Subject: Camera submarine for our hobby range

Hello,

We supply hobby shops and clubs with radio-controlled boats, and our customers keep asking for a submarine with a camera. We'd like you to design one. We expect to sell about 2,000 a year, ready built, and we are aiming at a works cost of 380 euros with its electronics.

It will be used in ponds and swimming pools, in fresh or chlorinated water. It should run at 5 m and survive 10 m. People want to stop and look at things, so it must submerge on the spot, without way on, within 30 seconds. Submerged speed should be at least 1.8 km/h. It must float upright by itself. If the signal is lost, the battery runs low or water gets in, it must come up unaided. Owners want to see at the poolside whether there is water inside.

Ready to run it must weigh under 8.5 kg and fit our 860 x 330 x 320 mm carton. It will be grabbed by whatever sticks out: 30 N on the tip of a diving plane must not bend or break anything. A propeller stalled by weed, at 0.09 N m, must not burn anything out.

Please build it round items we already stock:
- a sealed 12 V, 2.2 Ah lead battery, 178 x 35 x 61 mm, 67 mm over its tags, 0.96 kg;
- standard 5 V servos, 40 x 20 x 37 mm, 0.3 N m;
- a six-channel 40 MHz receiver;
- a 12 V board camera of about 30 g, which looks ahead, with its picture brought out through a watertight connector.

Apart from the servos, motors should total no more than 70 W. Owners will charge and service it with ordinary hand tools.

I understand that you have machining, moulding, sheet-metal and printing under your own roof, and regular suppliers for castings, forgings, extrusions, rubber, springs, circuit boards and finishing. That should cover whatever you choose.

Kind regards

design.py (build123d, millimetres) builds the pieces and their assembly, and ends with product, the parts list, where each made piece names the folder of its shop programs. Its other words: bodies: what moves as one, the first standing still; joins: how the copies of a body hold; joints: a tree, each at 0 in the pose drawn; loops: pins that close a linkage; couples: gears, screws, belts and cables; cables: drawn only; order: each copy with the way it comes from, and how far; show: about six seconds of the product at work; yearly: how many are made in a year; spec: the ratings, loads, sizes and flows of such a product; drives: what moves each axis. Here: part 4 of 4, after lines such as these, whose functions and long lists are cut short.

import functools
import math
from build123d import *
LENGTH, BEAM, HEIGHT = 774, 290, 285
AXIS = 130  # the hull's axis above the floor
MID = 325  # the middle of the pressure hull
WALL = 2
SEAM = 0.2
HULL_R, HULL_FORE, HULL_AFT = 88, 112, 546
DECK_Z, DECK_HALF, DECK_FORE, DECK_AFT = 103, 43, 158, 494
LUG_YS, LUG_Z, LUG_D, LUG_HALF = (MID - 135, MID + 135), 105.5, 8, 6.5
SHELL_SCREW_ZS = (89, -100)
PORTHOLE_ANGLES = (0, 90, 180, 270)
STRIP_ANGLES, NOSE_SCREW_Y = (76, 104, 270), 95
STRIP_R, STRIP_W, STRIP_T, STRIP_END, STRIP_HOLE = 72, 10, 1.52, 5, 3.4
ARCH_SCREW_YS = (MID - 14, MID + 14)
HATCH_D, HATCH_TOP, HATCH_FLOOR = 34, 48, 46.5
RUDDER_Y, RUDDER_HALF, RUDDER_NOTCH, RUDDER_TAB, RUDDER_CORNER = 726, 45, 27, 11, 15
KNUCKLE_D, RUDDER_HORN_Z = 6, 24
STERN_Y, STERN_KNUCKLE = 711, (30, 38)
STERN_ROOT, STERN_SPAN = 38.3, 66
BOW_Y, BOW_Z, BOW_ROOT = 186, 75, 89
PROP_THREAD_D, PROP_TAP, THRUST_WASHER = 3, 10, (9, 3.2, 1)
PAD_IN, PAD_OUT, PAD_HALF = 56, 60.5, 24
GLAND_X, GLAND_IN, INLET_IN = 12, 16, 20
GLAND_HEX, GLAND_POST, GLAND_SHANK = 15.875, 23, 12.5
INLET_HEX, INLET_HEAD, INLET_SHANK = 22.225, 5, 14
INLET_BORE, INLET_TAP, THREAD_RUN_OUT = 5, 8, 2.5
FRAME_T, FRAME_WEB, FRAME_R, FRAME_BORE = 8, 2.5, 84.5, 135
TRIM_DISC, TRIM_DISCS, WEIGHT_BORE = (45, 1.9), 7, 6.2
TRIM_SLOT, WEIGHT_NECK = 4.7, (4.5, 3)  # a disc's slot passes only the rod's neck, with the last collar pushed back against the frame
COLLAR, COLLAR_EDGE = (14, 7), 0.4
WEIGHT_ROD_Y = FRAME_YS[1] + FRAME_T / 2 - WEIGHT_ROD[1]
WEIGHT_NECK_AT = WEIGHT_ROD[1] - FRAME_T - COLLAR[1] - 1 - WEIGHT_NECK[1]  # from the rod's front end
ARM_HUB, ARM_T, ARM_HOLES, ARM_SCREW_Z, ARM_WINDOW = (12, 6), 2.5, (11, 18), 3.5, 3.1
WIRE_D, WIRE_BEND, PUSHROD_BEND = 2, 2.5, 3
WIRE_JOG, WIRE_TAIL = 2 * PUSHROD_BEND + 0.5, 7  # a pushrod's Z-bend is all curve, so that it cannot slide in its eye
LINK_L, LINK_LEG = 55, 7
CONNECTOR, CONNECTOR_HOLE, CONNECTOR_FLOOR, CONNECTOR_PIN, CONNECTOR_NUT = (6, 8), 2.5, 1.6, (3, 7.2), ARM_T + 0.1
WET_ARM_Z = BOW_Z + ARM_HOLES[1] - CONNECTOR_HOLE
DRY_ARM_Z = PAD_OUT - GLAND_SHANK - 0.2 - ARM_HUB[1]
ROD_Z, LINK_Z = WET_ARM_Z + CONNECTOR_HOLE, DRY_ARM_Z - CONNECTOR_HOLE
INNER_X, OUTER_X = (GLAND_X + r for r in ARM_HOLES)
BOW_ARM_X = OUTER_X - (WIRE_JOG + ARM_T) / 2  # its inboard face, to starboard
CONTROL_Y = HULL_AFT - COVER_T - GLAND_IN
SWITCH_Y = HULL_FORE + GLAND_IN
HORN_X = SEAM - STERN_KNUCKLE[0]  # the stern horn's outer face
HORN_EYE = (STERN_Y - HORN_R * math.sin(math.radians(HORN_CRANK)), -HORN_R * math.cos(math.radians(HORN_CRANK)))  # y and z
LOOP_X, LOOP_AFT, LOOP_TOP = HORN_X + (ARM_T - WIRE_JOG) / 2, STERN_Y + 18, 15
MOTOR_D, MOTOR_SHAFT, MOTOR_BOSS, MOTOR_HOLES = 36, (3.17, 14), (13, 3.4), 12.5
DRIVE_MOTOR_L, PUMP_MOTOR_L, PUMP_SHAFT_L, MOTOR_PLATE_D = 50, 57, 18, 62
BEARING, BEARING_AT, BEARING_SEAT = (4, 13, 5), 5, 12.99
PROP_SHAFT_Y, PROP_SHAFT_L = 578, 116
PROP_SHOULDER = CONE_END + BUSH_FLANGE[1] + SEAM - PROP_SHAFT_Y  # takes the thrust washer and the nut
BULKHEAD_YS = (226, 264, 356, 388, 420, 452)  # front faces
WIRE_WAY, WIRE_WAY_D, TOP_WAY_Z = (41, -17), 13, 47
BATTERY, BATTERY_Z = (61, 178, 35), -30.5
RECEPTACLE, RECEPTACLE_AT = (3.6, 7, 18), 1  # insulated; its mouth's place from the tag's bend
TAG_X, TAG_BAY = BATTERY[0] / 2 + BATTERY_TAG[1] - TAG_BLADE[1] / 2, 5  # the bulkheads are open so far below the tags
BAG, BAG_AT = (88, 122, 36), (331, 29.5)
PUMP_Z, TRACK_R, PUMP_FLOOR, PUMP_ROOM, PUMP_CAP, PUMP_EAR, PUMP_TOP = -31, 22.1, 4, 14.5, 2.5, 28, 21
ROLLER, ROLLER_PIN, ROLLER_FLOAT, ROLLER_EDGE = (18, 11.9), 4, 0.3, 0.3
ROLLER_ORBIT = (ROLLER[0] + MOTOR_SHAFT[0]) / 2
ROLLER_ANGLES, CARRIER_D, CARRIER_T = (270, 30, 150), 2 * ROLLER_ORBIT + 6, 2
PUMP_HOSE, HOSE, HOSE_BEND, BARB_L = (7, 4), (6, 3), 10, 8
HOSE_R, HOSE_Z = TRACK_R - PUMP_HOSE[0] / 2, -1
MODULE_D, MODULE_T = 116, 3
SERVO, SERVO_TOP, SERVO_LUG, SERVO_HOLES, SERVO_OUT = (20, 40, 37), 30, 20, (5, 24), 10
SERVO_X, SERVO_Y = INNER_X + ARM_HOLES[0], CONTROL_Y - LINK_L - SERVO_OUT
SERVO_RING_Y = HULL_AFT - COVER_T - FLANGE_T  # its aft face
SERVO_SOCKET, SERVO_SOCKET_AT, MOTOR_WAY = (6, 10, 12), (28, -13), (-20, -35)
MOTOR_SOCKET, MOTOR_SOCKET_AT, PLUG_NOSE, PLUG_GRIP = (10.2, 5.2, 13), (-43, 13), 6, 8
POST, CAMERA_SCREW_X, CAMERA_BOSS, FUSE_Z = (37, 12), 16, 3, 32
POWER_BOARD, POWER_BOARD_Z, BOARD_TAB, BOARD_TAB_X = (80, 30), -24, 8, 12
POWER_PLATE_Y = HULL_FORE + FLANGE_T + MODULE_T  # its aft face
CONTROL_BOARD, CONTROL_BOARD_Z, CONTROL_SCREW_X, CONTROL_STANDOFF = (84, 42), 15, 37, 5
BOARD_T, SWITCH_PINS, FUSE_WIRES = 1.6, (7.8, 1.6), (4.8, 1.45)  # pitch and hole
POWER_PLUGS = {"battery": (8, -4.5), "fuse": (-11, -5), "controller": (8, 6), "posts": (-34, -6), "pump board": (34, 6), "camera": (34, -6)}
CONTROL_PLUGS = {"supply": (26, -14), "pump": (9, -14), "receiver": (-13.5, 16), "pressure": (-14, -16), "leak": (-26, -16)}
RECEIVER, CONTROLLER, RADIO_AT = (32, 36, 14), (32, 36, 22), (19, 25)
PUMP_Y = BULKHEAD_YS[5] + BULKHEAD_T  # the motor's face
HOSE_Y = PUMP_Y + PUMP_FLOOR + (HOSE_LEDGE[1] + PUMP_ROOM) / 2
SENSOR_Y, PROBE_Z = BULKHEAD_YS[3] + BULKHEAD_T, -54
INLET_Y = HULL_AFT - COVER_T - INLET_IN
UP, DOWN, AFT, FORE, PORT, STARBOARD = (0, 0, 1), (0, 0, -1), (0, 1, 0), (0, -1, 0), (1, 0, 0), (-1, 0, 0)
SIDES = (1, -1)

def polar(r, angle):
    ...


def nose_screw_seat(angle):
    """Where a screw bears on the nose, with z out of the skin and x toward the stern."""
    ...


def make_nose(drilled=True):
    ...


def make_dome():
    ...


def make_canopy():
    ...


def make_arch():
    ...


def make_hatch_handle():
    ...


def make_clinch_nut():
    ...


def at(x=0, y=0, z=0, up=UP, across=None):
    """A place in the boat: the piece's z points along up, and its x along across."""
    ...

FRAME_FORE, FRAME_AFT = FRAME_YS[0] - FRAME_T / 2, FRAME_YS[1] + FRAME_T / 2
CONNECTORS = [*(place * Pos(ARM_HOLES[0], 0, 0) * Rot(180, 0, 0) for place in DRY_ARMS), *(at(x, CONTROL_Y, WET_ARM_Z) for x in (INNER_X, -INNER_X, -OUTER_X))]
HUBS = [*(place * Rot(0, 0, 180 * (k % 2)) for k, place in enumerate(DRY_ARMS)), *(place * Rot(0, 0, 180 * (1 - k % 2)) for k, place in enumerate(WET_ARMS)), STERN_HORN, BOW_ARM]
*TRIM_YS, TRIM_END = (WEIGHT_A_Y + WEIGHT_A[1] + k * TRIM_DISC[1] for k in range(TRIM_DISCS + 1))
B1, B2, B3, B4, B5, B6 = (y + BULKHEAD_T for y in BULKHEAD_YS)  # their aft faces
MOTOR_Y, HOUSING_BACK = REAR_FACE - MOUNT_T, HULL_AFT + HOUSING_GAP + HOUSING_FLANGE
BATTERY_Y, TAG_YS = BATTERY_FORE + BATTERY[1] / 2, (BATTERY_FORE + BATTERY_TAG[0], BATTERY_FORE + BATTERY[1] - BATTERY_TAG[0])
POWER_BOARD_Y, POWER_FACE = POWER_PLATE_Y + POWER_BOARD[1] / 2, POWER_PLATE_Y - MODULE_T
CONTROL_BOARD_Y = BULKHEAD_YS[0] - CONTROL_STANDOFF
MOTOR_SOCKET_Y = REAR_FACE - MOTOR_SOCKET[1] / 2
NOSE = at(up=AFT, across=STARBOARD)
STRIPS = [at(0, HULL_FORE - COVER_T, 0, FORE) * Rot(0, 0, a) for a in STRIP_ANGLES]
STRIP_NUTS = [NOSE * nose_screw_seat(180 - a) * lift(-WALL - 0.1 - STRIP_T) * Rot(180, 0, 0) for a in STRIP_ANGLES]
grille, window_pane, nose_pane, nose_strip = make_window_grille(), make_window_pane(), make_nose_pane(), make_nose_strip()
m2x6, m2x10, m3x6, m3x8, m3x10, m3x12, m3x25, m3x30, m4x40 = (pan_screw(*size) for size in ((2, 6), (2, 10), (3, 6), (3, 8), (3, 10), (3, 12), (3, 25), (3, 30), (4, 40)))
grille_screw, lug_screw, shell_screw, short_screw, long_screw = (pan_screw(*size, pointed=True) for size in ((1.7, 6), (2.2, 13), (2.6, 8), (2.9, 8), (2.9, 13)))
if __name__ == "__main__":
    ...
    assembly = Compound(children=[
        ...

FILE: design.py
        *[at(-LUG_HALF, y, LUG_Z, STARBOARD) * lug_screw for y in LUG_YS],  # Lug screw
        at(0, MID, DECK_Z, UP, AFT) * make_canopy(),  # Canopy-1
        at(0, MID, DECK_Z) * make_arch(),  # Arch-1
        at(0, MID, DECK_Z + HATCH_FLOOR) * Rot(0, 0, 45) * make_hatch_handle(),  # Hatch handle-1
        *[at(s * (DECK_HALF + WALL + 0.1), y, SHELL_SCREW_ZS[0], (s, 0, 0)) * shell_screw for s in SIDES for y in ARCH_SCREW_YS],  # Arch screw
        *[place * nose_strip for place in STRIPS],  # Nose strip
        *[place * Pos(STRIP_R, 0, STRIP_T) * m3x8 for place in STRIPS],  # Strip screw
        *[place * make_clinch_nut() for place in STRIP_NUTS],  # Strip nut
        NOSE * make_nose(),  # Nose-1
        NOSE * make_dome(),  # Dome-1
        *[NOSE * Rot(0, 0, a) * nose_pane for a in PORTHOLE_ANGLES],  # Nose pane
        *[NOSE * nose_screw_seat(a) * m3x6 for a in STRIP_ANGLES],  # Nose screw
    ])


# ---- The product
def copies(name, first, last=None):
    return [f"{name}-{k}" for k in range(first, (last or first) + 1)]


def spot(x, y, z):
    return [x, y, z + AXIS]


def thread(d, pitch, start, end, male=False):
    return {"male": male, "d": d, "pitch": pitch, "from": list(start), "to": list(end)}


def made(material, finish, *names, **more):
    return {name: {"folder": name.lower().replace(" ", "_"), "material": material, "finish": finish, **more} for name in names}


def standard(kind, *names, **more):
    return {name: {"bought": kind, **more} for name in names}


def stainless(kind, *names):
    return standard(kind, *names, material="stainless steel 304", finish="stainless steel")


def unit(name, kind, finish, material, grams, **more):
    return {name: {"bought": kind, "finish": finish, "material": material, "grams": grams, **more}}


YELLOW, WHITE, BLACK = "#f0bc1e plastic", "white plastic", "black plastic"
STEEL, BRASS = "stainless steel 303", "brass C360"
MOTOR_THREADS = [thread(3, 0.5, (s * MOTOR_HOLES, 0, 0), (s * MOTOR_HOLES, 0, -6)) for s in SIDES]
DRIVE_MOTOR, PUMP_MOTOR = "brushed DC motor 540, 12 V 40 W, 45 mN m, 7000 rpm at no load, 7 A stalled", "brushed DC motor 550, 12 V 30 W, 25 mN m, 9000 rpm at no load, 8 A stalled, with a roughened shaft 18 long"
SERVO_KIND, SWITCH_KIND = "standard servo 40 x 20 x 37 with horn, 5 V, 0.3 N m", "two-pole slide switch, 10 A 30 V DC a pole, with detent"

PIECES = {
    **made("ABS", YELLOW, "Port shell", "Starboard shell", "Window grille", "Nose", "Arch", "Tail cone", "Fin", "Rudder bracket", "Rudder", "Bow plane"),
    **made("ABS", WHITE, "Hatch handle", "Flange", "Ring frame", "Bow bracket", "Power plate", "Switch plate", "Servo ring", "Servo bridge", "Pillar 60", "Pillar 30", "Pillar 6", "Pillar 2",
           "Board bulkhead", "Receiver bulkhead", "Battery bulkhead", "Stop bulkhead", "Bag bulkhead", "Pump bulkhead"),
    **made("PC", "clear", "Dome", "Canopy", "Window pane", "Nose pane", "Tube", "Front cover", "Rear cover", "Bag case"),
    **made("PA6-GF30", BLACK, "Control arm", "Bow arm", "Stern horn"),
    **made("PA6-GF30", YELLOW, "Stern plane"),
    **made("PA6-GF30", "#b8923c plastic", "Propeller", threads=[thread(PROP_THREAD_D, 0.5, (0, 0, 0), (0, 0, PROP_TAP))]),
    **made("acetal (POM)", WHITE, "Pump body", "Pump cap", "Roller carrier", "Pump roller"),
    **made("rubber EPDM", "black rubber", "Bolt cone"),
    **made(BRASS, "nickel", "Sealing bolt", threads=[thread(10, 1, (0, 0, -GLAND_SHANK), (0, 0, -THREAD_RUN_OUT), True)]),
    **made(BRASS, "nickel", "Water inlet", threads=[thread(16, 1.5, (0, 0, -INLET_SHANK), (0, 0, -THREAD_RUN_OUT), True)]),
    **made(BRASS, "nickel", "Rod connector", threads=[thread(3, 0.5, (0, 0, -CONNECTOR_PIN[1]), (0, 0, -ARM_T), True)]),
    **made(BRASS, "nickel", "Weight collar", "Arm hub", "Bow hub", "Drive cup"),
    **made(BRASS, "brass", "Tail bush"),
    **made(STEEL, "stainless steel", "Control rod", "Bow shaft", "Stern shaft", "Motor shaft", "Weight rod"),
    **made(STEEL, "stainless steel", "Propeller shaft", threads=[thread(PROP_THREAD_D, 0.5, (0, 0, PROP_SHAFT_L), (0, 0, PROP_SHOULDER + THRUST_WASHER[2]), True)]),
    **made("stainless steel 304", "stainless steel", "Bottom plate", "Nose strip", "Stern sleeve", "Bow sleeve", "Trim disc", "Link"),
    **made("stainless spring steel 301", "stainless steel", "Rudder pushrod", "Stern pushrod", "Bow pushrod", flexible=True),
    **made("free-cutting steel 11SMnPb30", "nickel", "Weight A", "Weight B"),
    **made("aluminium 6061-T6", "aluminium", "Middle spacer", "Front spacer", "Rear spacer", "Long bow spacer", "Short bow spacer", "Seal housing"),
    **made("aluminium 5052-H32", "aluminium", "Motor plate"),
    **made("FR4", "green", "Power board", "Control board"),
    **stainless("ISO4017 M6x40", "Cover bolt"),
    **stainless("ISO7089 M6", "Cover washer", "Tie washer", "Frame washer"),
    **stainless("ISO4032 M6", "Cover nut", "Frame nut", "Counter nut"),
    **stainless("ISO7040 M6", "Tie nut"),
    **stainless("ROD M6x420", "Tie rod"),
    **stainless("ROD M4x325", "Side rod"),
    **stainless("ROD M4x240", "Low rod"),
    **stainless("ISO7089 M10", "Gland washer"),
    **stainless("ISO4035 M10x1", "Gland nut"),
    **stainless("ISO4035 M16x1.5", "Fitting nut"),
    **stainless("ISO7089 M4", "Rod washer"),
    **stainless("ISO7089 M3", "Mount washer", "Fin washer"),
    **stainless("ISO4032 M4", "Chassis nut", "Module nut", "Post nut"),
    **stainless("ISO4032 M3", "Propeller nut"),
    **stainless("ISO10511 M3", "Mount nut", "Connector nut", "Pump nut", "Fin nut"),
    **stainless("ISO10511 M2", "Bracket nut"),
    **stainless("ISO7045 M2x6", "Plane screw"),
    **stainless("ISO7045 M2x10", "Bracket screw"),
    **stainless("ISO7045 M3x6", "Motor screw", "Nose screw"),
    **stainless("ISO7045 M3x8", "Drive motor screw", "Strip screw"),
    **stainless("ISO7045 M3x10", "Cone screw"),
    **stainless("ISO7045 M3x12", "Fin screw"),
    **stainless("ISO7045 M3x25", "Mount screw"),
    **stainless("ISO7045 M3x30", "Pump screw"),
    **stainless("ISO7045 M4x40", "Power bolt"),
    **stainless("ISO4762 M4x60", "Servo bolt"),
    **stainless("ISO4762 M2x6", "Sleeve screw"),
    **stainless("ISO4762 M3x5", "Pushrod screw"),
    **stainless("ISO4026 M3x3", "Shaft screw"),
    **stainless("ISO4026 M3x4", "Connector screw"),
    **stainless("ISO4026 M3x5", "Arm screw"),
    **stainless("ISO4026 M4x5", "Collar screw"),
    **stainless("TAPPING 1.7x6", "Grille screw"),
    **stainless("TAPPING 2.2x13", "Lug screw"),
    **stainless("TAPPING 2.6x8", "Shell screw", "Arch screw", "Plate screw", "Hinge screw"),
    **stainless("TAPPING 2.9x8", "Board screw", "Camera screw"),
    **stainless("TAPPING 2.9x13", "Module screw", "Servo screw"),
    **standard("CLINCH M3", "Strip nut", material="stainless steel 420", finish="stainless steel"),  # the hardened kind, for stainless sheet to HRB 90
    **stainless("DIN6799 3.2", "Shaft clip"),
    **stainless("ISO2338 2x18", "Hinge pin"),
    **standard("BEARING 624", "Bearing outer ring", "Bearing inner ring"),
    **standard("ORING 120x4", "Tube ring"),
    **standard("ORING 124x3.5", "Cover ring"),
    **standard("ORING 38x2", "Housing ring"),
    **standard("ORING 16x2", "Fitting ring"),
    **standard("ORING 10x1.5", "Gland ring"),
    **standard("ORING 4x1.5", "Rod ring"),
    **standard("ORING 3x2", "Screw ring"),
    **standard("FOOT 20x8", "Foot"),
    **unit("Sealing washer", "bonded seal M3, stainless ring 7.5 x 1 with NBR lip", "stainless steel", "stainless steel 304", 0.2),
    **unit("Thrust washer", "thick washer DIN 7349 M3, 9 x 1", "stainless steel", "stainless steel 304", 0.45),
    **unit("Drive pin", "coiled spring pin ISO 8750 2 x 10", "stainless steel", "stainless steel 304", 0.2),
    **unit("Shaft seal", "rotary shaft lip seal 4 x 11 x 6 with stainless garter spring", "black rubber", "rubber NBR", 1),
    **unit("Drive motor", DRIVE_MOTOR, "zinc steel", "steel DC01", 110, threads=MOTOR_THREADS),
    **unit("Drive motor rotor", DRIVE_MOTOR, "stainless steel", "stainless steel 420", 55),
    **unit("Pump motor", PUMP_MOTOR, "black paint", "steel DC01", 145, threads=MOTOR_THREADS),
    **unit("Pump motor rotor", PUMP_MOTOR, "stainless steel", "stainless steel 420", 75),
    **unit("Servo", SERVO_KIND, BLACK, "ABS", 42),
    **unit("Servo output", SERVO_KIND, WHITE, "PA6", 3),
    **unit("Switch", SWITCH_KIND, "zinc steel", "steel DC01", 5),
    **unit("Switch knob", SWITCH_KIND, BLACK, "PA6", 1),
    **unit("Battery", "sealed lead-acid battery 12 V 2.2 Ah, 178 x 35 x 61, 67 over its tags", BLACK, "ABS", 960),
    **unit("Battery receptacle", "insulated push-on receptacle for a 4.8 x 0.8 tab, 15 A", "red plastic", BRASS, 0.8),
    **unit("Battery pad", "self-adhesive foam pad 50 x 15, 16 thick when free", "dark grey foam", "foam", 1),
    **unit("Battery strip", "self-adhesive foam strip 150 x 10 x 2", "dark grey foam", "foam", 0.3),
    **unit("Receiver", "six-channel 40 MHz FM receiver, 5 V", BLACK, "ABS", 20),
    **unit("Speed controller", "reversing speed controller 12 V 15 A with 5 V 2 A receiver supply", "#2a56b0 plastic", "ABS", 50),
    **unit("Pressure sensor", "gauge pressure sensor 0 to 100 kPa, 5 V", BLACK, "PBT-GF30", 4),
    **unit("Leak probe", "two-pin water sensor probe", BLACK, "ABS", 2),
    **unit("Camera", "analogue board camera 12 V 1 W with lens", BLACK, "ABS", 28),
    **unit("Hydrogen catalyst", "palladium catalyst in a porous steel capsule 12 x 12, 0.1 litre of hydrogen an hour at 1% in air", "stainless steel", "stainless steel 304", 3),
    **unit("Fuse holder", "snap-in panel holder with 4 A blade fuse", "#1e7a46 plastic", "PA6", 6),
    **unit("Servo socket", "keyed three-way socket with panel lock, 3 A", BLACK, "PA6", 1),
    **unit("Servo plug", "keyed three-way lead plug, 3 A", BLACK, "PA6", 0.6),
    **unit("Motor socket", "keyed two-way socket XT30, 15 A", "yellow plastic", "PA6", 1),
    **unit("Motor plug", "keyed two-way lead plug XT30, 15 A", "yellow plastic", "PA6", 1),
    **unit("Red post", "4 mm binding post, red", "red plastic", BRASS, 6, threads=[thread(4, 0.7, (0, 0, 0), (0, 0, -10), True)]),
    **unit("Black post", "4 mm binding post, black", BLACK, BRASS, 6, threads=[thread(4, 0.7, (0, 0, 0), (0, 0, -10), True)]),
    **unit("Video socket", "watertight M12 panel socket, M16 mounting", "nickel", BRASS, 28, threads=[thread(16, 1.5, (0, 0, 0), (0, 0, -INLET_SHANK), True), thread(12, 1, (0, 0, 4), (0, 0, 12), True)]),
    **unit("Video cap", "sealing cap for an M12 socket", "nickel", BRASS, 14, threads=[thread(12, 1, (0, 0, 0), (0, 0, 9))]),
    **unit("Ballast bag", "welded PVC fluid bag 320 ml with barbed spout", "#f2c200 plastic", "PVC", 16, flexible=True),
    **unit("Pump hose", "silicone pump hose 7 x 4", "white rubber", "silicone", 5, tube=PUMP_HOSE[0]),
    **unit("Inlet hose", "silicone hose 6 x 3, long", "white rubber", "silicone", 5),
    **unit("Bag hose", "silicone hose 6 x 3, short", "white rubber", "silicone", 1),
    **unit("Sensor hose", "silicone hose 6 x 3, stub", "white rubber", "silicone", 0.4),
    **unit("Pump hose tie", "cable tie 2.5 wide, closed on a 7 hose", BLACK, "PA6", 0.1),
    **unit("Hose tie", "cable tie 2.5 wide, closed on a 6 hose", BLACK, "PA6", 0.1),
    **unit("Hose tee", "barbed reducing tee for 4, 3 and 3 mm hose", WHITE, "PP", 1),
    **unit("Hose union", "barbed reducing union for 4 and 3 mm hose", WHITE, "PP", 0.5),
    **unit("Hose elbow", "barbed elbow M6 with captive gasket, for 3 mm hose", "nickel", BRASS, 5, threads=[thread(6, 1, (0, 0, 0), (0, 0, 6), True)]),
}


ARMS, ARM_HUBS = (*copies("Control arm", 1, 8), "Stern horn-1", "Bow arm-1"), (*copies("Arm hub", 1, 8), "Bow hub-2", "Bow hub-1")


def arm_body(k):
    return [ARMS[k - 1], ARM_HUBS[k - 1], f"Arm screw-{k}"]


def rod_body(k):
    return [f"Control rod-{k}", *arm_body(k), *arm_body(k + 4)]


def connector_body(k):
    return [f"Rod connector-{k}", f"Connector nut-{k}", f"Connector screw-{k}" if k < 5 else f"Pushrod screw-{k - 4}"]


CONTROLS = ("camera switch", "main switch", "rudder", "plane")  # in the order of the glands
BODIES = {
    "hull": ["Tube-1"],
    "propeller": ["Drive motor rotor-1", "Motor shaft-1", "Bearing inner ring-1", "Drive cup-1", "Propeller shaft-1", "Drive pin-1", "Shaft clip-1", "Thrust washer-1", "Propeller nut-1", "Propeller-1", *copies("Shaft screw", 1, 2)],
    "pump shaft": ["Pump motor rotor-1"],
    "pump rotor": ["Roller carrier-1"],
    **{f"roller {k}": [f"Pump roller-{k}"] for k in (1, 2, 3)},
    **{f"{name} rod": rod_body(k) for k, name in enumerate(CONTROLS, 1)},
    **{f"{name} link": [f"Link-{k}", *connector_body(k)] for k, name in enumerate(CONTROLS, 1)},
    "camera switch": ["Switch knob-1"],
    "main switch": ["Switch knob-2"],
    "rudder servo": ["Servo output-1"],
    "plane servo": ["Servo output-2"],
    "rudder pushrod": ["Rudder pushrod-1", *connector_body(5)],
    "stern connector": connector_body(6),
    "stern pushrod": ["Stern pushrod-1"],
    "bow connector": connector_body(7),
    "bow pushrod": ["Bow pushrod-1"],
    "rudder": ["Rudder-1"],
    "bow planes": ["Bow shaft-1", *arm_body(10), *copies("Bow sleeve", 1, 2), *copies("Sleeve screw", 2, 3), *copies("Bow plane", 1, 2), *copies("Plane screw", 1, 2)],
    "stern planes": ["Stern shaft-1", *arm_body(9), "Stern sleeve-1", "Sleeve screw-1", *copies("Stern plane", 1, 2), *copies("Plane screw", 3, 4)],
}

# Cover nuts take 0.5 N m, until the ring looks evenly flat through the cover; the flanges' fittings take 1.5 N m and the mount's screws 0.7 N m,
# which keeps the plastic under 15 MPa. The mount's lock nuts use up 0.12 to 0.43 of that; the rest clamps the housing on its shoulder with
# 1.3 kN or more, three times what squeezes its rings. The self-locking tie nuts squeeze the tube's rings to 3, and leave the spacers just loose.
# The propeller's nut clamps the thrust washer on the shaft's shoulder, and the propeller is jammed against it; both take 0.4 N m, with the shaft
# held by its drive pin. Set screws, the motors' screws and the propeller get threadlocker. The shaft seal and the room behind it are packed with grease.
# Each rod ring is greased and pushed home in its seat before its rod goes through.
HOSE_ENDS = (("Sensor hose-1", "Pressure sensor-1"), ("Sensor hose-1", "Hose tee-1"), ("Bag hose-1", "Ballast bag-1"), ("Bag hose-1", "Hose tee-1"),
             ("Inlet hose-1", "Hose union-1"), ("Inlet hose-1", "Hose elbow-1"), ("Pump hose-1", "Hose tee-1"), ("Pump hose-1", "Hose union-1"))
JOINS = [
    *([f"Window pane-{k}", "Port shell-1" if k < 4 else "Starboard shell-1", "glue"] for k in range(1, 7)),
    *([pane, "Nose-1", "glue"] for pane in copies("Nose pane", 1, 4)),
    ["Dome-1", "Nose-1", "glue"],
    ["Hatch handle-1", "Arch-1", "glue"],
    *([foot, "Bottom plate-1", "glue"] for foot in copies("Foot", 1, 4)),
    ["Receiver-1", "Receiver bulkhead-1", "glue"],
    ["Speed controller-1", "Receiver bulkhead-1", "glue"],
    ["Pressure sensor-1", "Stop bulkhead-1", "glue"],
    ["Leak probe-1", "Stop bulkhead-1", "glue"],
    ["Leak probe-2", "Board bulkhead-1", "glue"],
    ["Battery pad-1", "Stop bulkhead-1", "glue"],
    *([strip, "Battery-1", "glue"] for strip in copies("Battery strip", 1, 3)),
    ["Motor socket-1", "Rear cover-1", "glue"],
    ["Hydrogen catalyst-1", "Power plate-1", "glue"],
    ["Fuse holder-1", "Power plate-1", "snap"],
    *([name, "Servo ring-1", "snap"] for name in copies("Servo socket", 1, 2)),
    *([f"{kind} plug-{k}", f"{kind} socket-{k}", "press"] for kind, k in (("Servo", 1), ("Servo", 2), ("Motor", 1))),
    *([receptacle, "Battery-1", "press"] for receptacle in copies("Battery receptacle", 1, 2)),
    *([hub, name, "press"] for hub, name in zip(ARM_HUBS, ARMS)),
    *([switch, "Power board-1", "solder"] for switch in copies("Switch", 1, 2)),
    *([f"Strip nut-{k}", f"Nose strip-{k}", "press"] for k in (1, 2, 3)),
    ["Tail bush-1", "Tail cone-1", "press"],
    ["Drive pin-1", "Propeller shaft-1", "press"],
    ["Shaft seal-1", "Seal housing-1", "press"],
    ["Bearing outer ring-1", "Seal housing-1", "press"],
    ["Bearing inner ring-1", "Motor shaft-1", "glue"],  # a sliding fit, which retaining compound fixes once the mount is tight
    # The hoses are stretched over barbs
    *([hose, fitting, "press"] for hose, fitting in HOSE_ENDS),
    *([tie, hose, "tie"] for tie, (hose, _) in zip(copies("Hose tie", 1, 6) + copies("Pump hose tie", 1, 2), HOSE_ENDS)),
]


def joint(name, on, place, axis, kind="hinge", **more):
    return {"name": name, "type": kind, "on": on, "moves": name, "at": spot(*place), "axis": list(axis), **more}


def loop(first, second, place, axis, **more):
    return {"between": [first, second], "at": spot(*place), "axis": list(axis), **more}


RUDDER_THROW, PLANE_THROWS, SWITCH_THROW = 39, (-34, 35), 25  # the servos' end points give the rudder 35 and all planes 30 each way, past the play
GLAND_PLACES = [(s, y, way) for y, way in ((SWITCH_Y, -1), (CONTROL_Y, 1)) for s in SIDES]
JOINTS = [
    joint("propeller", "hull", (0, HULL_AFT + BEARING_AT, 0), AFT),  # left-handed, so that running ahead tightens it on its thread
    joint("pump shaft", "hull", (0, PUMP_Y, PUMP_Z), AFT),
    joint("pump rotor", "hull", (0, PUMP_Y + PUMP_FLOOR + 1, PUMP_Z), AFT),
    *(joint(f"roller {k}", "pump rotor", (-x, HOSE_Y, PUMP_Z + z), AFT) for k, (x, z) in enumerate((polar(ROLLER_ORBIT, a) for a in ROLLER_ANGLES), 1)),
    joint("rudder servo", "hull", (SERVO_X, SERVO_Y + SERVO_OUT, SERVO_TOP), UP, range=[-RUDDER_THROW, RUDDER_THROW]),
    joint("plane servo", "hull", (-SERVO_X, SERVO_Y + SERVO_OUT, SERVO_TOP), UP, range=list(PLANE_THROWS)),
    *(joint(f"{name} rod", "hull", (s * GLAND_X, SWITCH_Y, -PAD_OUT), (0, 0, -s), range=[0, SWITCH_THROW], holds_by=[f"Rod ring-{k}", f"Control rod-{k}"]) for k, name, s in zip((1, 2), CONTROLS, SIDES)),
    *(joint(f"{name} rod", "hull", (s * GLAND_X, CONTROL_Y, PAD_OUT), UP) for name, s in zip(CONTROLS[2:], SIDES)),
    *(joint(f"{name} link", f"{name} rod", (s * INNER_X, y, way * DRY_ARM_Z), UP) for name, (s, y, way) in zip(CONTROLS, GLAND_PLACES)),
    *(joint(name, "hull", (s * INNER_X, SWITCH_Y + LINK_L, POWER_BOARD_Z - 5), FORE, "slide") for name, s in zip(CONTROLS, SIDES)),
    joint("rudder pushrod", "rudder rod", (INNER_X, CONTROL_Y, WET_ARM_Z), UP),
    joint("stern connector", "plane rod", (-INNER_X, CONTROL_Y, WET_ARM_Z), UP),
    joint("bow connector", "plane rod", (-OUTER_X, CONTROL_Y, WET_ARM_Z), UP),
    # Each long wire is clamped in its connector, and bows by about a degree to follow its horn
    joint("stern pushrod", "stern connector", (-INNER_X, CONTROL_Y, ROD_Z), PORT, range=[-1.5, 1.5], flexes="Stern pushrod-1"),
    joint("bow pushrod", "bow connector", (-OUTER_X, CONTROL_Y, ROD_Z), PORT, range=[-1, 1], flexes="Bow pushrod-1"),
    joint("rudder", "hull", (0, RUDDER_Y, 0), UP),
    joint("bow planes", "hull", (0, BOW_Y, BOW_Z), PORT),
    joint("stern planes", "hull", (0, STERN_Y, 0), PORT),
]
LOOPS = [
    *(loop(f"{name} link", name, (s * INNER_X, SWITCH_Y + LINK_L, 4.5 - LINK_Z), UP) for name, s in zip(CONTROLS, SIDES)),
    *(loop(f"{name} link", f"{name} servo", (s * INNER_X, CONTROL_Y - LINK_L, LINK_Z - 4.5), UP) for name, s in zip(CONTROLS[2:], SIDES)),
    loop("rudder pushrod", "rudder", (ARM_HOLES[0], RUDDER_Y, RUDDER_HORN_Z), UP),
    # The wire's Z-bend turns and rocks in the short land of the horn's eye
    loop("stern pushrod", "stern planes", (HORN_X + ARM_T / 2, *HORN_EYE), PORT, type="ball"),
    loop("bow pushrod", "bow planes", (-BOW_ARM_X - ARM_T / 2, BOW_Y, ROD_Z), PORT, type="ball"),
]

# The motor's shaft rolls the three rollers round the hose, like the sun of a planetary stage. They squeeze its two walls from 3 to 2.55,
# one at least is always shut, and a turn of their carrier moves 1.1 ml: 250 ml in about 23 s,
# with the motor at 7800 rpm, 12 mN m and 1.3 A.
PUMP_RATIO = 1 + (ROLLER_ORBIT + ROLLER[0] / 2) / (MOTOR_SHAFT[0] / 2)
COUPLES = [
    {"follows": "pump rotor", "drive": "pump shaft", "ratio": 1 / PUMP_RATIO, "between": ["Pump roller-1", "Pump motor rotor-1"], "friction": True, "planet": True},
    *({"follows": f"roller {k}", "drive": "pump shaft", "ratio": -(1 - 1 / PUMP_RATIO) * MOTOR_SHAFT[0] / ROLLER[0], "between": [f"Pump roller-{k}", "Pump motor rotor-1"], "friction": True, "planet": True} for k in (1, 2, 3)),
]
DRIVES = [
    {"joint": "propeller", "by": ["Drive motor-1", "Drive motor rotor-1"], "rated": 0.045, "peak": 0.09, "speed": 7000 * 6},
    {"joint": "pump shaft", "by": ["Pump motor-1", "Pump motor rotor-1"], "rated": 0.025, "peak": 0.05, "speed": 9000 * 6},
    {"joint": "rudder servo", "by": ["Servo-1", "Servo output-1"], "rated": 0.15, "peak": 0.3, "speed": 300},
    {"joint": "plane servo", "by": ["Servo-2", "Servo output-2"], "rated": 0.15, "peak": 0.3, "speed": 300},
]


def put(way, travel, *names):
    """One step: the copies come from the side way, over that distance."""
    return {"put": [copy for name in names for copy in ([name] if isinstance(name, str) else name)], "from": list(way), "travel": travel}


def first(*names):
    return {"put": list(names)}


def lead(name, *path):
    """A copy that comes by several straight moves, given from its place outward."""
    return {"put": [name] if isinstance(name, str) else name, "path": [list(Vector(way) * travel) for way, travel in path]}


def group(name, *steps):
    return {"group": name, "steps": list(steps)}


def threaded(name):
    return {"put": [name], "in_place": "threaded"}


def tied(*names):
    return {"put": list(names), "in_place": "tied"}


def hooked(name, centre, axis, angle, way):
    """A pushrod's tail goes straight through its eye, and the rod swings round the centre of its last bend."""
    return {**put(way, 15, name), "turn": {"at": spot(*centre), "axis": list(axis), "angle": angle}}


def slipped_on(name, y):
    """A trim disc goes up over the rod's neck and slides forward, while the last collar waits at the aft frame."""
    neck = WEIGHT_ROD_Y + WEIGHT_NECK_AT + (WEIGHT_NECK[1] - TRIM_DISC[1]) / 2
    waiting = FRAME_AFT - FRAME_T - SEAM - COLLAR[1]
    return {**lead(name, (AFT, neck - y), (DOWN, 60)), "aside": {"Weight collar-4": [0, waiting - TRIM_END, 0]}}


def back(way):
    return tuple(-v for v in way)


def way_of(place, local=UP):
    return tuple(round(v, 4) for v in (place * Pos(local)).position - place.position)


def connector_steps(k, place):
    up = way_of(place)
    return [put(up, 12, f"Rod connector-{k}"), put(back(up), 12, f"Connector nut-{k}")]


def arm_group(k, *steps):
    return group(f"arm {k}", first(ARMS[k - 1]), put(way_of(HUBS[k - 1]), 10, ARM_HUBS[k - 1]), *steps)

def flange_steps(end):
    """A flange with its bolts, glands, rods and arms; end 1 is the front and 2 the rear."""
    out, side = (FORE, DOWN) if end == 1 else (AFT, UP)
    pair, six = (2 * end - 1, 2 * end), (6 * end - 5, 6 * end)
    inside = lambda name, drop: lead(name, (back(side), drop), (out, 60))
    steps = [
        first(f"Flange-{end}"),
        put(back(out), 75, copies("Cover bolt", *six)),
        put(out, 30, copies("Bolt cone", *six)),
        put(side, 30, copies("Gland ring", *pair)),
        put(side, 40, copies("Sealing bolt", *pair)),
        inside(copies("Gland washer", *pair), 12),
        inside(copies("Gland nut", *pair), 12),
        put(back(side), 30, f"Fitting ring-{end}"),
        put(back(side), 40, "Video socket-1" if end == 1 else "Water inlet-1"),
        lead(f"Fitting nut-{end}", (side, 12), (out, 60)),
        put(UP, 20, "Video cap-1") if end == 1 else lead("Hose elbow-1", (UP, 10), (out, 60)),
        put(side, 15, copies("Rod ring", *pair)),
        put(side, 55, copies("Control rod", *pair)),
        put(side, 15, copies("Rod washer", *pair)),
    ]
    for k in pair:
        steps += [arm_group(k, *connector_steps(k, CONNECTORS[k - 1])), inside(f"@arm {k}", 12), put(out, 30, f"Arm screw-{k}")]
        steps += [arm_group(k + 4, *(step for c in {3: (5,), 4: (6, 7)}.get(k, ()) for step in connector_steps(c, CONNECTORS[c - 1])))]
        steps += [put(side, 15, f"@arm {k + 4}"), put(out, 45, f"Arm screw-{k + 4}")]
    return steps + [
        put(back(out), 90, "@power module" if end == 1 else "@servo module"),
        put(back(out), 70, copies("Module screw", *six)),
        inside(copies("Connector screw", *pair), 8),
        put(back(out), 90, f"Tube ring-{end}"),
    ]


def window_steps(shell, out, start):
    return [first(shell), put(out, 20, copies("Window pane", start, start + 2)), put(out, 20, copies("Window grille", start, start + 2)),
            put(out, 25, copies("Grille screw", 6 * start - 5, 6 * start + 12))]


ORDER = [
    group("power board", first("Power board-1"), put(DOWN, 20, "Switch-1", "Switch knob-1"), put(DOWN, 20, "Switch-2", "Switch knob-2")),
    group("power module", first("Power plate-1"), put(FORE, 25, "Fuse holder-1"), put(FORE, 20, "Red post-1", "Black post-1", "Hydrogen catalyst-1"), put(AFT, 20, copies("Post nut", 1, 2)),
          put(FORE, 30, "Camera-1"), put(FORE, 30, copies("Camera screw", 1, 2)), put(FORE, 70, copies("Power bolt", 1, 2)), put(AFT, 45, copies("Pillar 30", 19, 20)),
          put(AFT, 45, "@power board"), put(AFT, 15, "Switch plate-1"), put(AFT, 10, copies("Module nut", 1, 2)),
          *(lead(link, (DOWN, 4.8), (AFT, 90)) for link in copies("Link", 1, 2))),
    group("servo module", first("Servo ring-1"), put(AFT, 10, copies("Servo socket", 1, 2)), put(AFT, 65, copies("Servo bolt", 1, 2)), put(FORE, 55, copies("Pillar 30", 21, 22)), put(FORE, 25, "Servo bridge-1"),
          put(FORE, 12, copies("Module nut", 3, 4)), put(UP, 70, "Servo-1", "Servo output-1"), put(UP, 70, "Servo-2", "Servo output-2"), put(UP, 45, copies("Servo screw", 1, 8)),
          lead(copies("Link", 3, 4), (UP, 4), (FORE, 110))),
    group("front flange", *flange_steps(1)),
    group("rear flange", *flange_steps(2)),
    group("pump", first("Pump body-1"), put(FORE, 25, "Pump motor-1", "Pump motor rotor-1"), put(AFT, 25, copies("Motor screw", 1, 2)), put(AFT, 20, "Roller carrier-1"),
          threaded("Pump hose-1"), put(AFT, 20, copies("Pump roller", 1, 3)), put(AFT, 10, "Pump cap-1")),
    group("pump bulkhead", first("Pump bulkhead-1"), put(AFT, 70, "@pump"), put(AFT, 35, copies("Pump screw", 1, 2)), put(FORE, 70, copies("Pump nut", 1, 2)), put(FORE, 50, "Hose union-1"),
          tied("Pump hose tie-2")),
    group("radio bulkhead", first("Receiver bulkhead-1"), put(FORE, 10, "Receiver-1", "Speed controller-1")),
    group("stop bulkhead", first("Stop bulkhead-1"), put(FORE, 10, "Battery pad-1"), put(AFT, 10, "Pressure sensor-1", "Leak probe-1"), put(AFT, 20, "Sensor hose-1"), put(AFT, 20, "Hose tee-1"), tied(*copies("Hose tie", 1, 2))),
    group("bag", first("Ballast bag-1"), put(AFT, 15, "Bag hose-1"), tied("Hose tie-3"), put(FORE, 160, "Bag case-1")),
    group("battery", first("Battery-1"), put(PORT, 10, "Battery strip-1"), put(STARBOARD, 10, "Battery strip-2"), put(UP, 10, "Battery strip-3"),
          put(AFT, 12, "Battery receptacle-1"), put(FORE, 12, "Battery receptacle-2")),
    group("chassis", first("Board bulkhead-1"), put(FORE, 10, "Control board-1", "Leak probe-2"), put(FORE, 15, copies("Board screw", 1, 2)),
          put(AFT, 70, copies("Side rod", 1, 2), copies("Low rod", 1, 2)), put(FORE, 70, copies("Pillar 60", 1, 2)), put(FORE, 70, copies("Chassis nut", 1, 4)),
          put(AFT, 270, copies("Pillar 30", 1, 4)), put(AFT, 240, copies("Pillar 6", 1, 4)), put(AFT, 250, "@radio bulkhead"),
          put(AFT, 230, copies("Pillar 60", 3, 6)), put(AFT, 170, copies("Pillar 30", 5, 8)), put(AFT, 140, "Battery bulkhead-1"), put(AFT, 140, copies("Pillar 30", 9, 12)),
          put(AFT, 110, "@stop bulkhead"), put(AFT, 110, copies("Pillar 30", 13, 14), copies("Pillar 60", 7, 8)), put(AFT, 45, copies("Pillar 2", 1, 2)),
          put(UP, 70, "@bag"), tied("Hose tie-4"), put(AFT, 75, "Bag bulkhead-1"), put(AFT, 75, copies("Pillar 30", 15, 16)), put(AFT, 100, "@pump bulkhead"), tied("Pump hose tie-1"),
          put(AFT, 40, copies("Pillar 30", 17, 18)), put(AFT, 40, copies("Chassis nut", 5, 8)), threaded("Inlet hose-1"), tied("Hose tie-5"), put(FORE, 230, "@battery")),
    group("motor", first("Drive motor-1", "Drive motor rotor-1"), put(AFT, 20, "Motor plate-1"), put(AFT, 20, copies("Drive motor screw", 1, 2)), put(AFT, 15, "Motor shaft-1"), put(UP, 35, "Shaft screw-1")),
    group("seal housing", first("Seal housing-1"), put(FORE, 35, "Shaft seal-1"), put(FORE, 30, "Bearing outer ring-1", "Bearing inner ring-1"), put(FORE, 20, "Housing ring-1")),
    group("rear cover", first("Rear cover-1"), put(FORE, 45, "@motor"), put(AFT, 35, copies("Screw ring", 1, 3)), put(AFT, 45, "@seal housing"), put(AFT, 35, copies("Sealing washer", 1, 3)),
          put(AFT, 55, copies("Mount screw", 1, 3)), put(FORE, 65, copies("Mount washer", 1, 3)), put(FORE, 65, copies("Mount nut", 1, 3)), put(AFT, 15, "Drive cup-1"), put(UP, 90, "Shaft screw-2"),
          put(FORE, 70, "Cover ring-2"), put(FORE, 65, "Motor socket-1"), put(DOWN, 90, "Motor plug-1")),
    *(group(f"strip {k}", first(f"Nose strip-{k}"), put(way_of(place), 6, f"Strip nut-{k}")) for k, place in enumerate(STRIP_NUTS, 1)),
    group("front cover", first("Front cover-1"), *(put(FORE, 10, f"@strip {k}") for k in (1, 2, 3)), put(FORE, 25, copies("Strip screw", 1, 3)), put(AFT, 10, "Cover ring-1")),
    group("propeller shaft", first("Propeller shaft-1"), put(PORT, 12, "Drive pin-1"), put(STARBOARD, 10, "Shaft clip-1")),
    # Each pushrod is hooked into its horn on the bench, and later slides endwise into its connector
    arm_group(10, hooked("Bow pushrod-1", (WIRE_JOG - PUSHROD_BEND - OUTER_X, BOW_Y - PUSHROD_BEND, ROD_Z), UP, 90, STARBOARD)),
    arm_group(9, hooked("Stern pushrod-1", (LOOP_X + WIRE_JOG - PUSHROD_BEND, HORN_EYE[0], HORN_EYE[1] - PUSHROD_BEND), AFT, -90, STARBOARD)),
    group("rudder", first("Rudder-1"), hooked("Rudder pushrod-1", (ARM_HOLES[0], RUDDER_Y + PUSHROD_BEND, RUDDER_HORN_Z - WIRE_JOG / 2 + PUSHROD_BEND), PORT, -90, UP)),
    group("stern shaft", first("Stern shaft-1"), put(PORT, 80, "Stern sleeve-1"), put(AFT, 12, "Sleeve screw-1"), put(STARBOARD, 40, "@arm 9"), put(AFT, 25, "Arm screw-9")),
    group("tail", first("Tail cone-1"), put(AFT, 15, "Tail bush-1"), put(FORE, 155, "@propeller shaft"), put(AFT, 15, "Thrust washer-1"), put(AFT, 15, "Propeller nut-1"),
          put(AFT, 60, "Rudder bracket-1"), put(PORT, 40, copies("Bracket screw", 1, 2)), put(STARBOARD, 40, copies("Bracket nut", 1, 2)), put(AFT, 50, "Propeller-1"),
          put(PORT, 100, "Fin-1"), put(STARBOARD, 160, "@stern shaft"), put(STARBOARD, 100, "Fin-2"), put(UP, 90, copies("Fin washer", 1, 4)), put(UP, 90, copies("Fin screw", 1, 4)), put(DOWN, 90, copies("Fin nut", 1, 4)),
          put(PORT, 70, "Stern plane-1"), put(STARBOARD, 70, "Stern plane-2"), put(DOWN, 20, copies("Plane screw", 3, 4)),
          put(AFT, 240, "@rudder"), put(UP, 30, "Hinge pin-1"), put(UP, 15, "Hinge screw-1"), put(DOWN, 30, "Hinge pin-2"), put(DOWN, 15, "Hinge screw-2")),
    group("bow bracket", first("Bow bracket-1"), put(UP, 15, "@arm 10"), put(PORT, 170, "Bow shaft-1"), put(AFT, 15, "Arm screw-10"),
          put(PORT, 75, "Bow sleeve-1"), put(STARBOARD, 75, "Bow sleeve-2"), put(UP, 15, copies("Sleeve screw", 2, 3))),
    group("port shell", *window_steps("Port shell-1", PORT, 1)),
    group("starboard shell", *window_steps("Starboard shell-1", STARBOARD, 4)),
    group("arch", first("Arch-1"), put(UP, 10, "Hatch handle-1")),
    group("nose", first("Nose-1"), *(lead(f"Nose pane-{k}", (way_of(NOSE * Rot(0, 0, a), STARBOARD), 8), (AFT, 60)) for k, a in enumerate(PORTHOLE_ANGLES, 1)), put(FORE, 15, "Dome-1")),
    # The frame, then the tube with the chassis, the flanges and the covers
    first("Ring frame-1"),
    put(AFT, 140, copies("Tie rod", 1, 4)),
    put(AFT, 290, copies("Middle spacer", 1, 4)),
    put(AFT, 140, "Ring frame-2"),
    put(FORE, 135, copies("Frame washer", 1, 4)),
    put(FORE, 135, copies("Frame nut", 1, 4)),
    put(AFT, 135, copies("Frame washer", 5, 8)),
    put(AFT, 135, copies("Frame nut", 5, 8)),
    put(AFT, 135, copies("Counter nut", 1, 4)),
    *(put(PORT, 90, name) for name in (*copies("Weight collar", 2, 3), "Weight B-2", "Weight A-1", "Weight collar-4")),
    put(FORE, 300, "Weight rod-1"),
    put(FORE, 130, "Weight B-1"),
    put(FORE, 100, "Weight collar-1"),
    put(DOWN, 45, copies("Collar screw", 1, 2)),
    put(FORE, 130, copies("Long bow spacer", 1, 2), copies("Front spacer", 1, 2)),
    put(FORE, 420, "@bow bracket"),
    put(FORE, 70, copies("Frame washer", 9, 10)),
    put(FORE, 70, copies("Frame nut", 9, 10)),
    put(FORE, 70, copies("Short bow spacer", 1, 2)),
    put(AFT, 120, copies("Rear spacer", 1, 4)),
    put(AFT, 385, "Tube-1"),
    put(AFT, 380, "@chassis"),
    put(FORE, 105, "@front flange"),  # its three leads are plugged in while it stands 50 short
    put(AFT, 115, "@rear flange"),  # the inlet hose and three leads pass through the servo ring, and are joined through the open bore
    tied("Hose tie-6"),
    put(AFT, 70, copies("Servo plug", 1, 2)),
    put(FORE, 40, copies("Tie washer", 1, 4)),
    put(AFT, 40, copies("Tie washer", 5, 8)),
    put(FORE, 40, copies("Tie nut", 1, 4)),
    put(AFT, 40, copies("Tie nut", 5, 8)),
    put(FORE, 25, "@front cover"),
    put(AFT, 80, "@rear cover"),  # the motor's plug is on its long lead from the chassis
    put(FORE, 20, copies("Cover washer", 1, 6)),
    put(AFT, 45, copies("Cover washer", 7, 12)),
    put(FORE, 20, copies("Cover nut", 1, 6)),
    put(AFT, 45, copies("Cover nut", 7, 12)),
    # The tail, the pushrods and the outer hull
    put(AFT, 45, "@tail"),
    put(AFT, 140, copies("Cone screw", 1, 4)),
    put(UP, 15, copies("Pushrod screw", 1, 3)),
    put(PORT, 110, "@port shell"),
    put(STARBOARD, 110, "@starboard shell"),
    put(PORT, 70, copies("Shell screw", 1, 4)),
    put(STARBOARD, 70, copies("Shell screw", 5, 8)),
    put(STARBOARD, 110, copies("Lug screw", 1, 2)),
    put(PORT, 25, "Bow plane-1"),
    put(STARBOARD, 25, "Bow plane-2"),
    put(DOWN, 20, copies("Plane screw", 1, 2)),
    put(UP, 15, "Canopy-1"),
    put(UP, 65, "@arch"),
    put(PORT, 70, copies("Arch screw", 1, 2)),
    put(STARBOARD, 70, copies("Arch screw", 3, 4)),
    put(FORE, 30, "@nose"),
    *(put(way_of(NOSE * nose_screw_seat(a)), 20, f"Nose screw-{k}") for k, a in enumerate(STRIP_ANGLES, 1)),
    # The finished boat is trimmed through the keel's opening, which the bottom plate then closes
    *(slipped_on(f"Trim disc-{k}", y) for k, y in enumerate(TRIM_YS, 1)),
    put(DOWN, 45, copies("Collar screw", 3, 4)),
    put(DOWN, 15, "Bottom plate-1"),
    put(DOWN, 15, copies("Plate screw", 1, 4)),
    put(DOWN, 10, copies("Foot", 1, 4)),
]


def cable(d, colour, *points):
    """A wire through points of the hull; at each it runs from the point before toward the one after."""
    ways = [Vector(points[min(k + 1, len(points) - 1)]) - Vector(points[max(k - 1, 0)]) for k in range(len(points))]
    return {"d": d, "finish": f"{colour} plastic", "through": [["hull", spot(*point), [round(v, 3) for v in way.normalized()]] for point, way in zip(points, ways)]}


def flat_lead(colours, *points):
    """The thin cores of one lead, side by side."""
    return [cable(1, colour, *((x + k - (len(colours) - 1) / 2, y, z) for x, y, z in points)) for k, colour in enumerate(colours)]


def power_plug(name, pin=0, pitch=4):
    """The first two points of a wire that rises from a plug of the power board; pin is 1 or -1 for a single core."""
    x, y = POWER_PLUGS[name]
    return [(x + pin * pitch / 2, POWER_BOARD_Y + y, POWER_BOARD_Z + BOARD_T + rise) for rise in (0, 9)]


def control_plug(name, pin=0, pitch=4):
    x, z = CONTROL_PLUGS[name]
    return [(x + pin * pitch / 2, CONTROL_BOARD_Y - BOARD_T - rise, CONTROL_BOARD_Z + z) for rise in (0, 7)]


def wire_way(side, seat, *ys):
    """Points along the row of holes on one side of the battery; seat is the wire's angle in the bundle."""
    x, z = polar(4.4, seat)
    return [(side * WIRE_WAY[0] + x, y, WIRE_WAY[1] + z) for y in ys]


def service_loop(x, lead):
    """A loose turn between the power module's plates, which pays out 60 as the front flange is drawn off."""
    turn = ((0, 8, 2), (0.1, 9, 13), (0.4, 0, 22), (0.7, -9, 13), (1, 0, 3), (1, 15, 1))
    return [(x + share * lead, POWER_BOARD_Y + y, z) for share, y, z in turn]


def servo_bight(side):
    """Through the servo ring, and round in the flange's bore into the servo's plug."""
    x, z = SERVO_SOCKET_AT
    back = SERVO_RING_Y - MODULE_T - 2 + SERVO_SOCKET[2] + PLUG_GRIP
    return [*wire_way(side, 90 - 30 * side, B6 - 2, SERVO_RING_Y - MODULE_T, SERVO_RING_Y + 2), (side * 42, back + 2, -5), (side * 38, back + 15, 0), (side * 33, back + 22, -6), (side * (x + 1), back + 15, z), (side * x, back, z)]


CORES, PAIR, SERVO_CORES = ((1, "red"), (-1, "black")), ("black", "red"), ("brown", "red", "orange")
RADIO_Y, RADIO_FOOT, RADIO_TOP = BULKHEAD_YS[1] - 9, RADIO_AT[1] - RECEIVER[1] / 2, RADIO_AT[1] + RECEIVER[1] / 2
RED_TAIL, BLACK_TAIL = (y + s * (RECEPTACLE_AT + RECEPTACLE[2]) for y, s in zip(TAG_YS, SIDES))  # where the battery's leads leave their receptacles
BATTERY_TURN = [(TAG_X, RED_TAIL + y, BATTERY_Z + 6 + z) for y, z in ((-6, 6), (1, 6), (7, 0), (2, -5.8), (0, -6))]  # the red lead doubles back through the bay
THROUGH_CHASSIS, MOTOR_TAG_Y = (B1 + 2, B2, B3, B4), MOTOR_Y - DRIVE_MOTOR_L - 2

# Rails: the battery's 15 A plug feeds two branches, each with its own fuse and its own 10 A pole of the main switch.
#   12 V drive branch, 4 A blade fuse, 7.8 A peak: speed controller. A stalled propeller opens the fuse in seconds; the receiver then falls silent.
#   12 V safety branch, 3 A self-resetting fuse, 8.2 A peak: control board and pump, camera switch; the charging posts lie between fuse and switch.
#   12 V, 0.1 A: camera switch -> camera; its video lead goes to the socket in the front flange.
#   5 V, 2 A: the speed controller's regulator -> receiver -> both servos, each on a three-core lead.
#   5 V, 0.05 A: the control board's regulator -> its controller, lamps and pressure sensor.
# Drivers and inputs
#   Drive motor, 3.3 A, 7 A stalled: speed controller (15 A), by two 1 mm2 wires along the middle of the chassis to the plug on the rear cover.
#   Pump motor, 1.3 A, 8 A as it starts: two 10 A changeover relays with a snubber on the control board, by two wires through the starboard holes.
#   Pressure sensor, leak probes, receiver channel 4 and battery voltage: inputs of the control board, which empties the bag on a leak,
#   a low battery or a silent receiver, so also when the drive's fuse has opened. Leaked water runs to the end that it weighs down,
#   so there is a probe toward each end; the two lie in parallel on one plug.
#   The main switch cuts every drive; there are no brakes, and each servo holds its own potentiometer.
# No two plugs on a board are alike. Power board: battery XT30, speed controller JST NV (10 A), control board VH (10 A), charging posts XH (3 A), camera PH.
# Control board: supply VH two-way, pump VH three-way with its middle pin free, receiver XH three-way, pressure sensor PH three-way, leak probes PH two-way.
# The battery slides in and out with its receptacles and leads on, and is unplugged at the power board.
# The drive motor's lead lies in a bight under the motor, and lets the rear cover stand 80 off.
CABLES = [
    cable(2, "red", *power_plug("battery", -1), *service_loop(-3, 5), (8, 201, -6), (21, 202, -9), (32, 206, -11.5), (TAG_X, 212, -16.5), *BATTERY_TURN),
    cable(2, "black", *power_plug("battery", 1), *service_loop(-1, 5), (9, 203, -3.5), (22, 205, -6.5), (31, 209, -9), (33, 214, -15),
          *((33, y, -23) for y in (B1 - 2, B1 + 8, B2, 310)), (35, 330, -28), (TAG_X, BLACK_TAIL - 6, BATTERY_Z), (TAG_X, BLACK_TAIL, BATTERY_Z)),
    *(cable(2, "red", *power_plug("fuse", s), (s * 2 - 12, 184, 6), (s * 3 - 7, 191, 22), (s * 4 - 1, 187, FUSE_Z - 1), (s * 5, POWER_FACE + 16, FUSE_Z)) for s in SIDES),
    cable(1.6, "red", *power_plug("posts", 1, 2.5), (-26, 169, -5), (-10, 167, -4), (20, 167, -4), (33, 174, -1), (POST[0], 181, 7), (POST[0], 178, POST[1]), (POST[0], POWER_FACE + 10, POST[1])),
    cable(1.6, "black", *power_plug("posts", -1, 2.5), (-POST[0], 180, -1), (-POST[0], 182, 7), (-POST[0], 178, POST[1]), (-POST[0], POWER_FACE + 10, POST[1])),
    *flat_lead(PAIR, *power_plug("camera"), (27, 173, -8), (19, 171, -12), (15, POWER_PLATE_Y - 1.5, -16.5), (10, 155, -19), (4, 152, -12)),
    cable(2.4, "yellow", (0, 152, 12), (0, 149, 22), (0, 136, 34), (0, HULL_FORE + INLET_IN, PAD_OUT - INLET_SHANK)),
    *(cable(2, colour, *power_plug("controller", s, 5), *service_loop(10 + s, 5), (20 + s, 202 - s, -3), (33 + s, 206 - s, -7), *wire_way(1, 90 - 45 * s, B1 - 8, B1 + 2), (36 + 2 * s, 244, -8),
            (31 + 2 * s, RADIO_Y - 5, 0), (30 + 2 * s, RADIO_Y - 4, RADIO_FOOT)) for s, colour in CORES),
    *(cable(1.6, colour, *power_plug("pump board", s), *service_loop(29 + s, -5), *control_plug("supply", s)[::-1]) for s, colour in CORES),
    *(cable(2, colour, (10 + 2 * s, RADIO_Y - 5, RADIO_FOOT), (7 + 2 * s, RADIO_Y - 3, 0), *((1.5 * s, y, -3) for y in (B2 - 3, B2 + 6, B3, B4, B6)), (s - 3, 474, -3), (s - 9, 479, -13), (s - 14, 478.5, -24),
            (MOTOR_WAY[0] + 1 + s, 481, MOTOR_WAY[1] + 2), (MOTOR_WAY[0] + 1 + s, SERVO_RING_Y, MOTOR_WAY[1] + s), (-12, 497, s - 31), (4, 499, s - 28), (19, 503, s - 27), (25, 514, s - 27), (17, 525, s - 27),
            (-6, 528, s - 27), (-28, 531, s - 27), (MOTOR_SOCKET_AT[0] + 3 + 2 * s, MOTOR_SOCKET_Y, s - 21), (MOTOR_SOCKET_AT[0] + 2 * s, MOTOR_SOCKET_Y, MOTOR_SOCKET_AT[1] - MOTOR_SOCKET[2] - PLUG_GRIP)) for s, colour in CORES),
    *(cable(2, colour, (13 * s, MOTOR_TAG_Y, 2), (11 * s, MOTOR_TAG_Y - 1, 10), (6 * s - 1, MOTOR_TAG_Y, 18), (2 * s - 2, SERVO_RING_Y, 20), (2 * s - 10, 502, 20), (2 * s - 24, 520, 24 - s), (MOTOR_SOCKET_AT[0] + 5 + 2 * s, 533, 24 - s),
            (MOTOR_SOCKET_AT[0] + 2 * s, MOTOR_SOCKET_Y, MOTOR_SOCKET_AT[1])) for s, colour in CORES),
    *flat_lead(SERVO_CORES, (12, RADIO_Y, RADIO_TOP), (8, RADIO_Y, RADIO_TOP + 8), (-8, RADIO_Y, RADIO_TOP + 8), (-12, RADIO_Y, RADIO_TOP)),
    *flat_lead(SERVO_CORES, (-12, BULKHEAD_YS[1] - RECEIVER[2], 38), (-7, 240, 42), (-2, B1, TOP_WAY_Z), (-4, 214, 46), (-11, 205, 39), *control_plug("receiver")[::-1]),
    *flat_lead(SERVO_CORES, (-8, RADIO_Y - 2, RADIO_FOOT), (-3, 250, -3), (20, 246, -8), *wire_way(1, 60, B2 - 8, *THROUGH_CHASSIS[1:], B5), *servo_bight(1)),
    *flat_lead(SERVO_CORES, (-31, RADIO_Y - 3, RADIO_FOOT), (-34, 252, -5), *wire_way(-1, 100, B2 - 3, B2 + 6, *THROUGH_CHASSIS[2:], B5), *servo_bight(-1)),
    *(core for s in SIDES for core in flat_lead(SERVO_CORES, (s * SERVO_X, SERVO_Y + SERVO[1] / 2, -3), (s * (SERVO_X - 1), 480, -5), (s * (SERVO_SOCKET_AT[0] + 1), 479, -10), (s * SERVO_SOCKET_AT[0], SERVO_RING_Y - MODULE_T - 2, SERVO_SOCKET_AT[1]))),
    cable(1, "white", (-20, RADIO_Y, RADIO_FOOT), (-20, RADIO_Y + 1, 0), (-20, B2, -3), (-20, B3, -3), (-20, B4 - 6, -3)),  # the aerial, free at its end; the rest of its metre is coiled
    *(cable(1.6, colour, *control_plug("pump", s, 8), (2 + 2 * s, 207 - s, -4), (-26, 204 - s, -7 - s), (-38, 210, -14 - 3 * s), *wire_way(-1, 345 - 35 * s, *THROUGH_CHASSIS), (-33, 397, -25 - 5 * s),
            (-20, 395, PUMP_Z - 12 * s), (-2, PUMP_Y - PUMP_MOTOR_L - 2, PUMP_Z - 13 * s)) for s, colour in CORES),
    *flat_lead(SERVO_CORES, *control_plug("pressure"), (-22, 205, -2), (-38, 208, -8), *wire_way(-1, 160, B1 - 8, *THROUGH_CHASSIS), (-41, 398, -9), (-35, 396, -2), (-HOSE_R - 7, SENSOR_Y + 3, HOSE_Z)),
    *flat_lead(("blue", "blue"), *control_plug("leak"), (-32, 207, -4), (-42, 211, -14), *wire_way(-1, 230, B1 - 8, *THROUGH_CHASSIS), (-37, 397, -24), (-28, 394, -44), (-16, 392, -53), (-5.5, SENSOR_Y + 2, PROBE_Z)),
    *flat_lead(("blue", "blue"), *control_plug("leak", 1), (-29, 208, -6), (-35, 210, -14), (-36, 213, -30), (-34.5, 215, -45), (-31, 217, -50.5),
               (-22, 221, -53.5), (-13, BULKHEAD_YS[0] - 2, PROBE_Z), (-5.5, BULKHEAD_YS[0] - 2, PROBE_Z)),  # round the battery's corner
]

product = {
    "name": "Radio-controlled camera submarine",
    "yearly": 2000,
    "pieces": PIECES,
    "bodies": BODIES,
    "joins": JOINS,
    "joints": JOINTS,
    "loops": LOOPS,
    "couples": COUPLES,
    "drives": DRIVES,
    "cables": CABLES,
    "order": ORDER,
    "show": [
        {"move": {"pump shaft": 4810}, "seconds": 1, "steady": True},
        {"move": {"propeller": 1080, "plane servo": PLANE_THROWS[1]}, "seconds": 1.2},
        {"move": {"propeller": 2160, "plane servo": 0, "rudder servo": RUDDER_THROW}, "seconds": 1.2},
        {"move": {"propeller": 3240, "plane servo": PLANE_THROWS[0], "rudder servo": -RUDDER_THROW}, "seconds": 1.4},
        {"move": {"propeller": 4320, "plane servo": 0, "rudder servo": 0, "pump shaft": 0}, "seconds": 1.2},
    ],
    "spec": {"size": [BEAM, LENGTH, HEIGHT], "grams": 7700, "volts": 12, "watts": 70,
             "loads": [{"joint": "propeller", "newton_metres": 0.09}, {"on": "Bow plane-1", "newtons": 30, "way": list(DOWN), "at": spot(BEAM / 2 - 2, BOW_Y, BOW_Z)},
                       {"on": "Stern plane-1", "newtons": 30, "way": list(DOWN), "at": spot(STERN_ROOT + STERN_SPAN - 2, STERN_Y, 0)}],
             "flows": [{"of": "water", "bar": 1, "in": spot(0, INLET_Y, -PAD_OUT - INLET_HEAD + 1), "out": spot(-HOSE_R, BAG_AT[0] + BAG[1] / 2 + 1, BAG_AT[1]), "bore": 2.5}]},
}
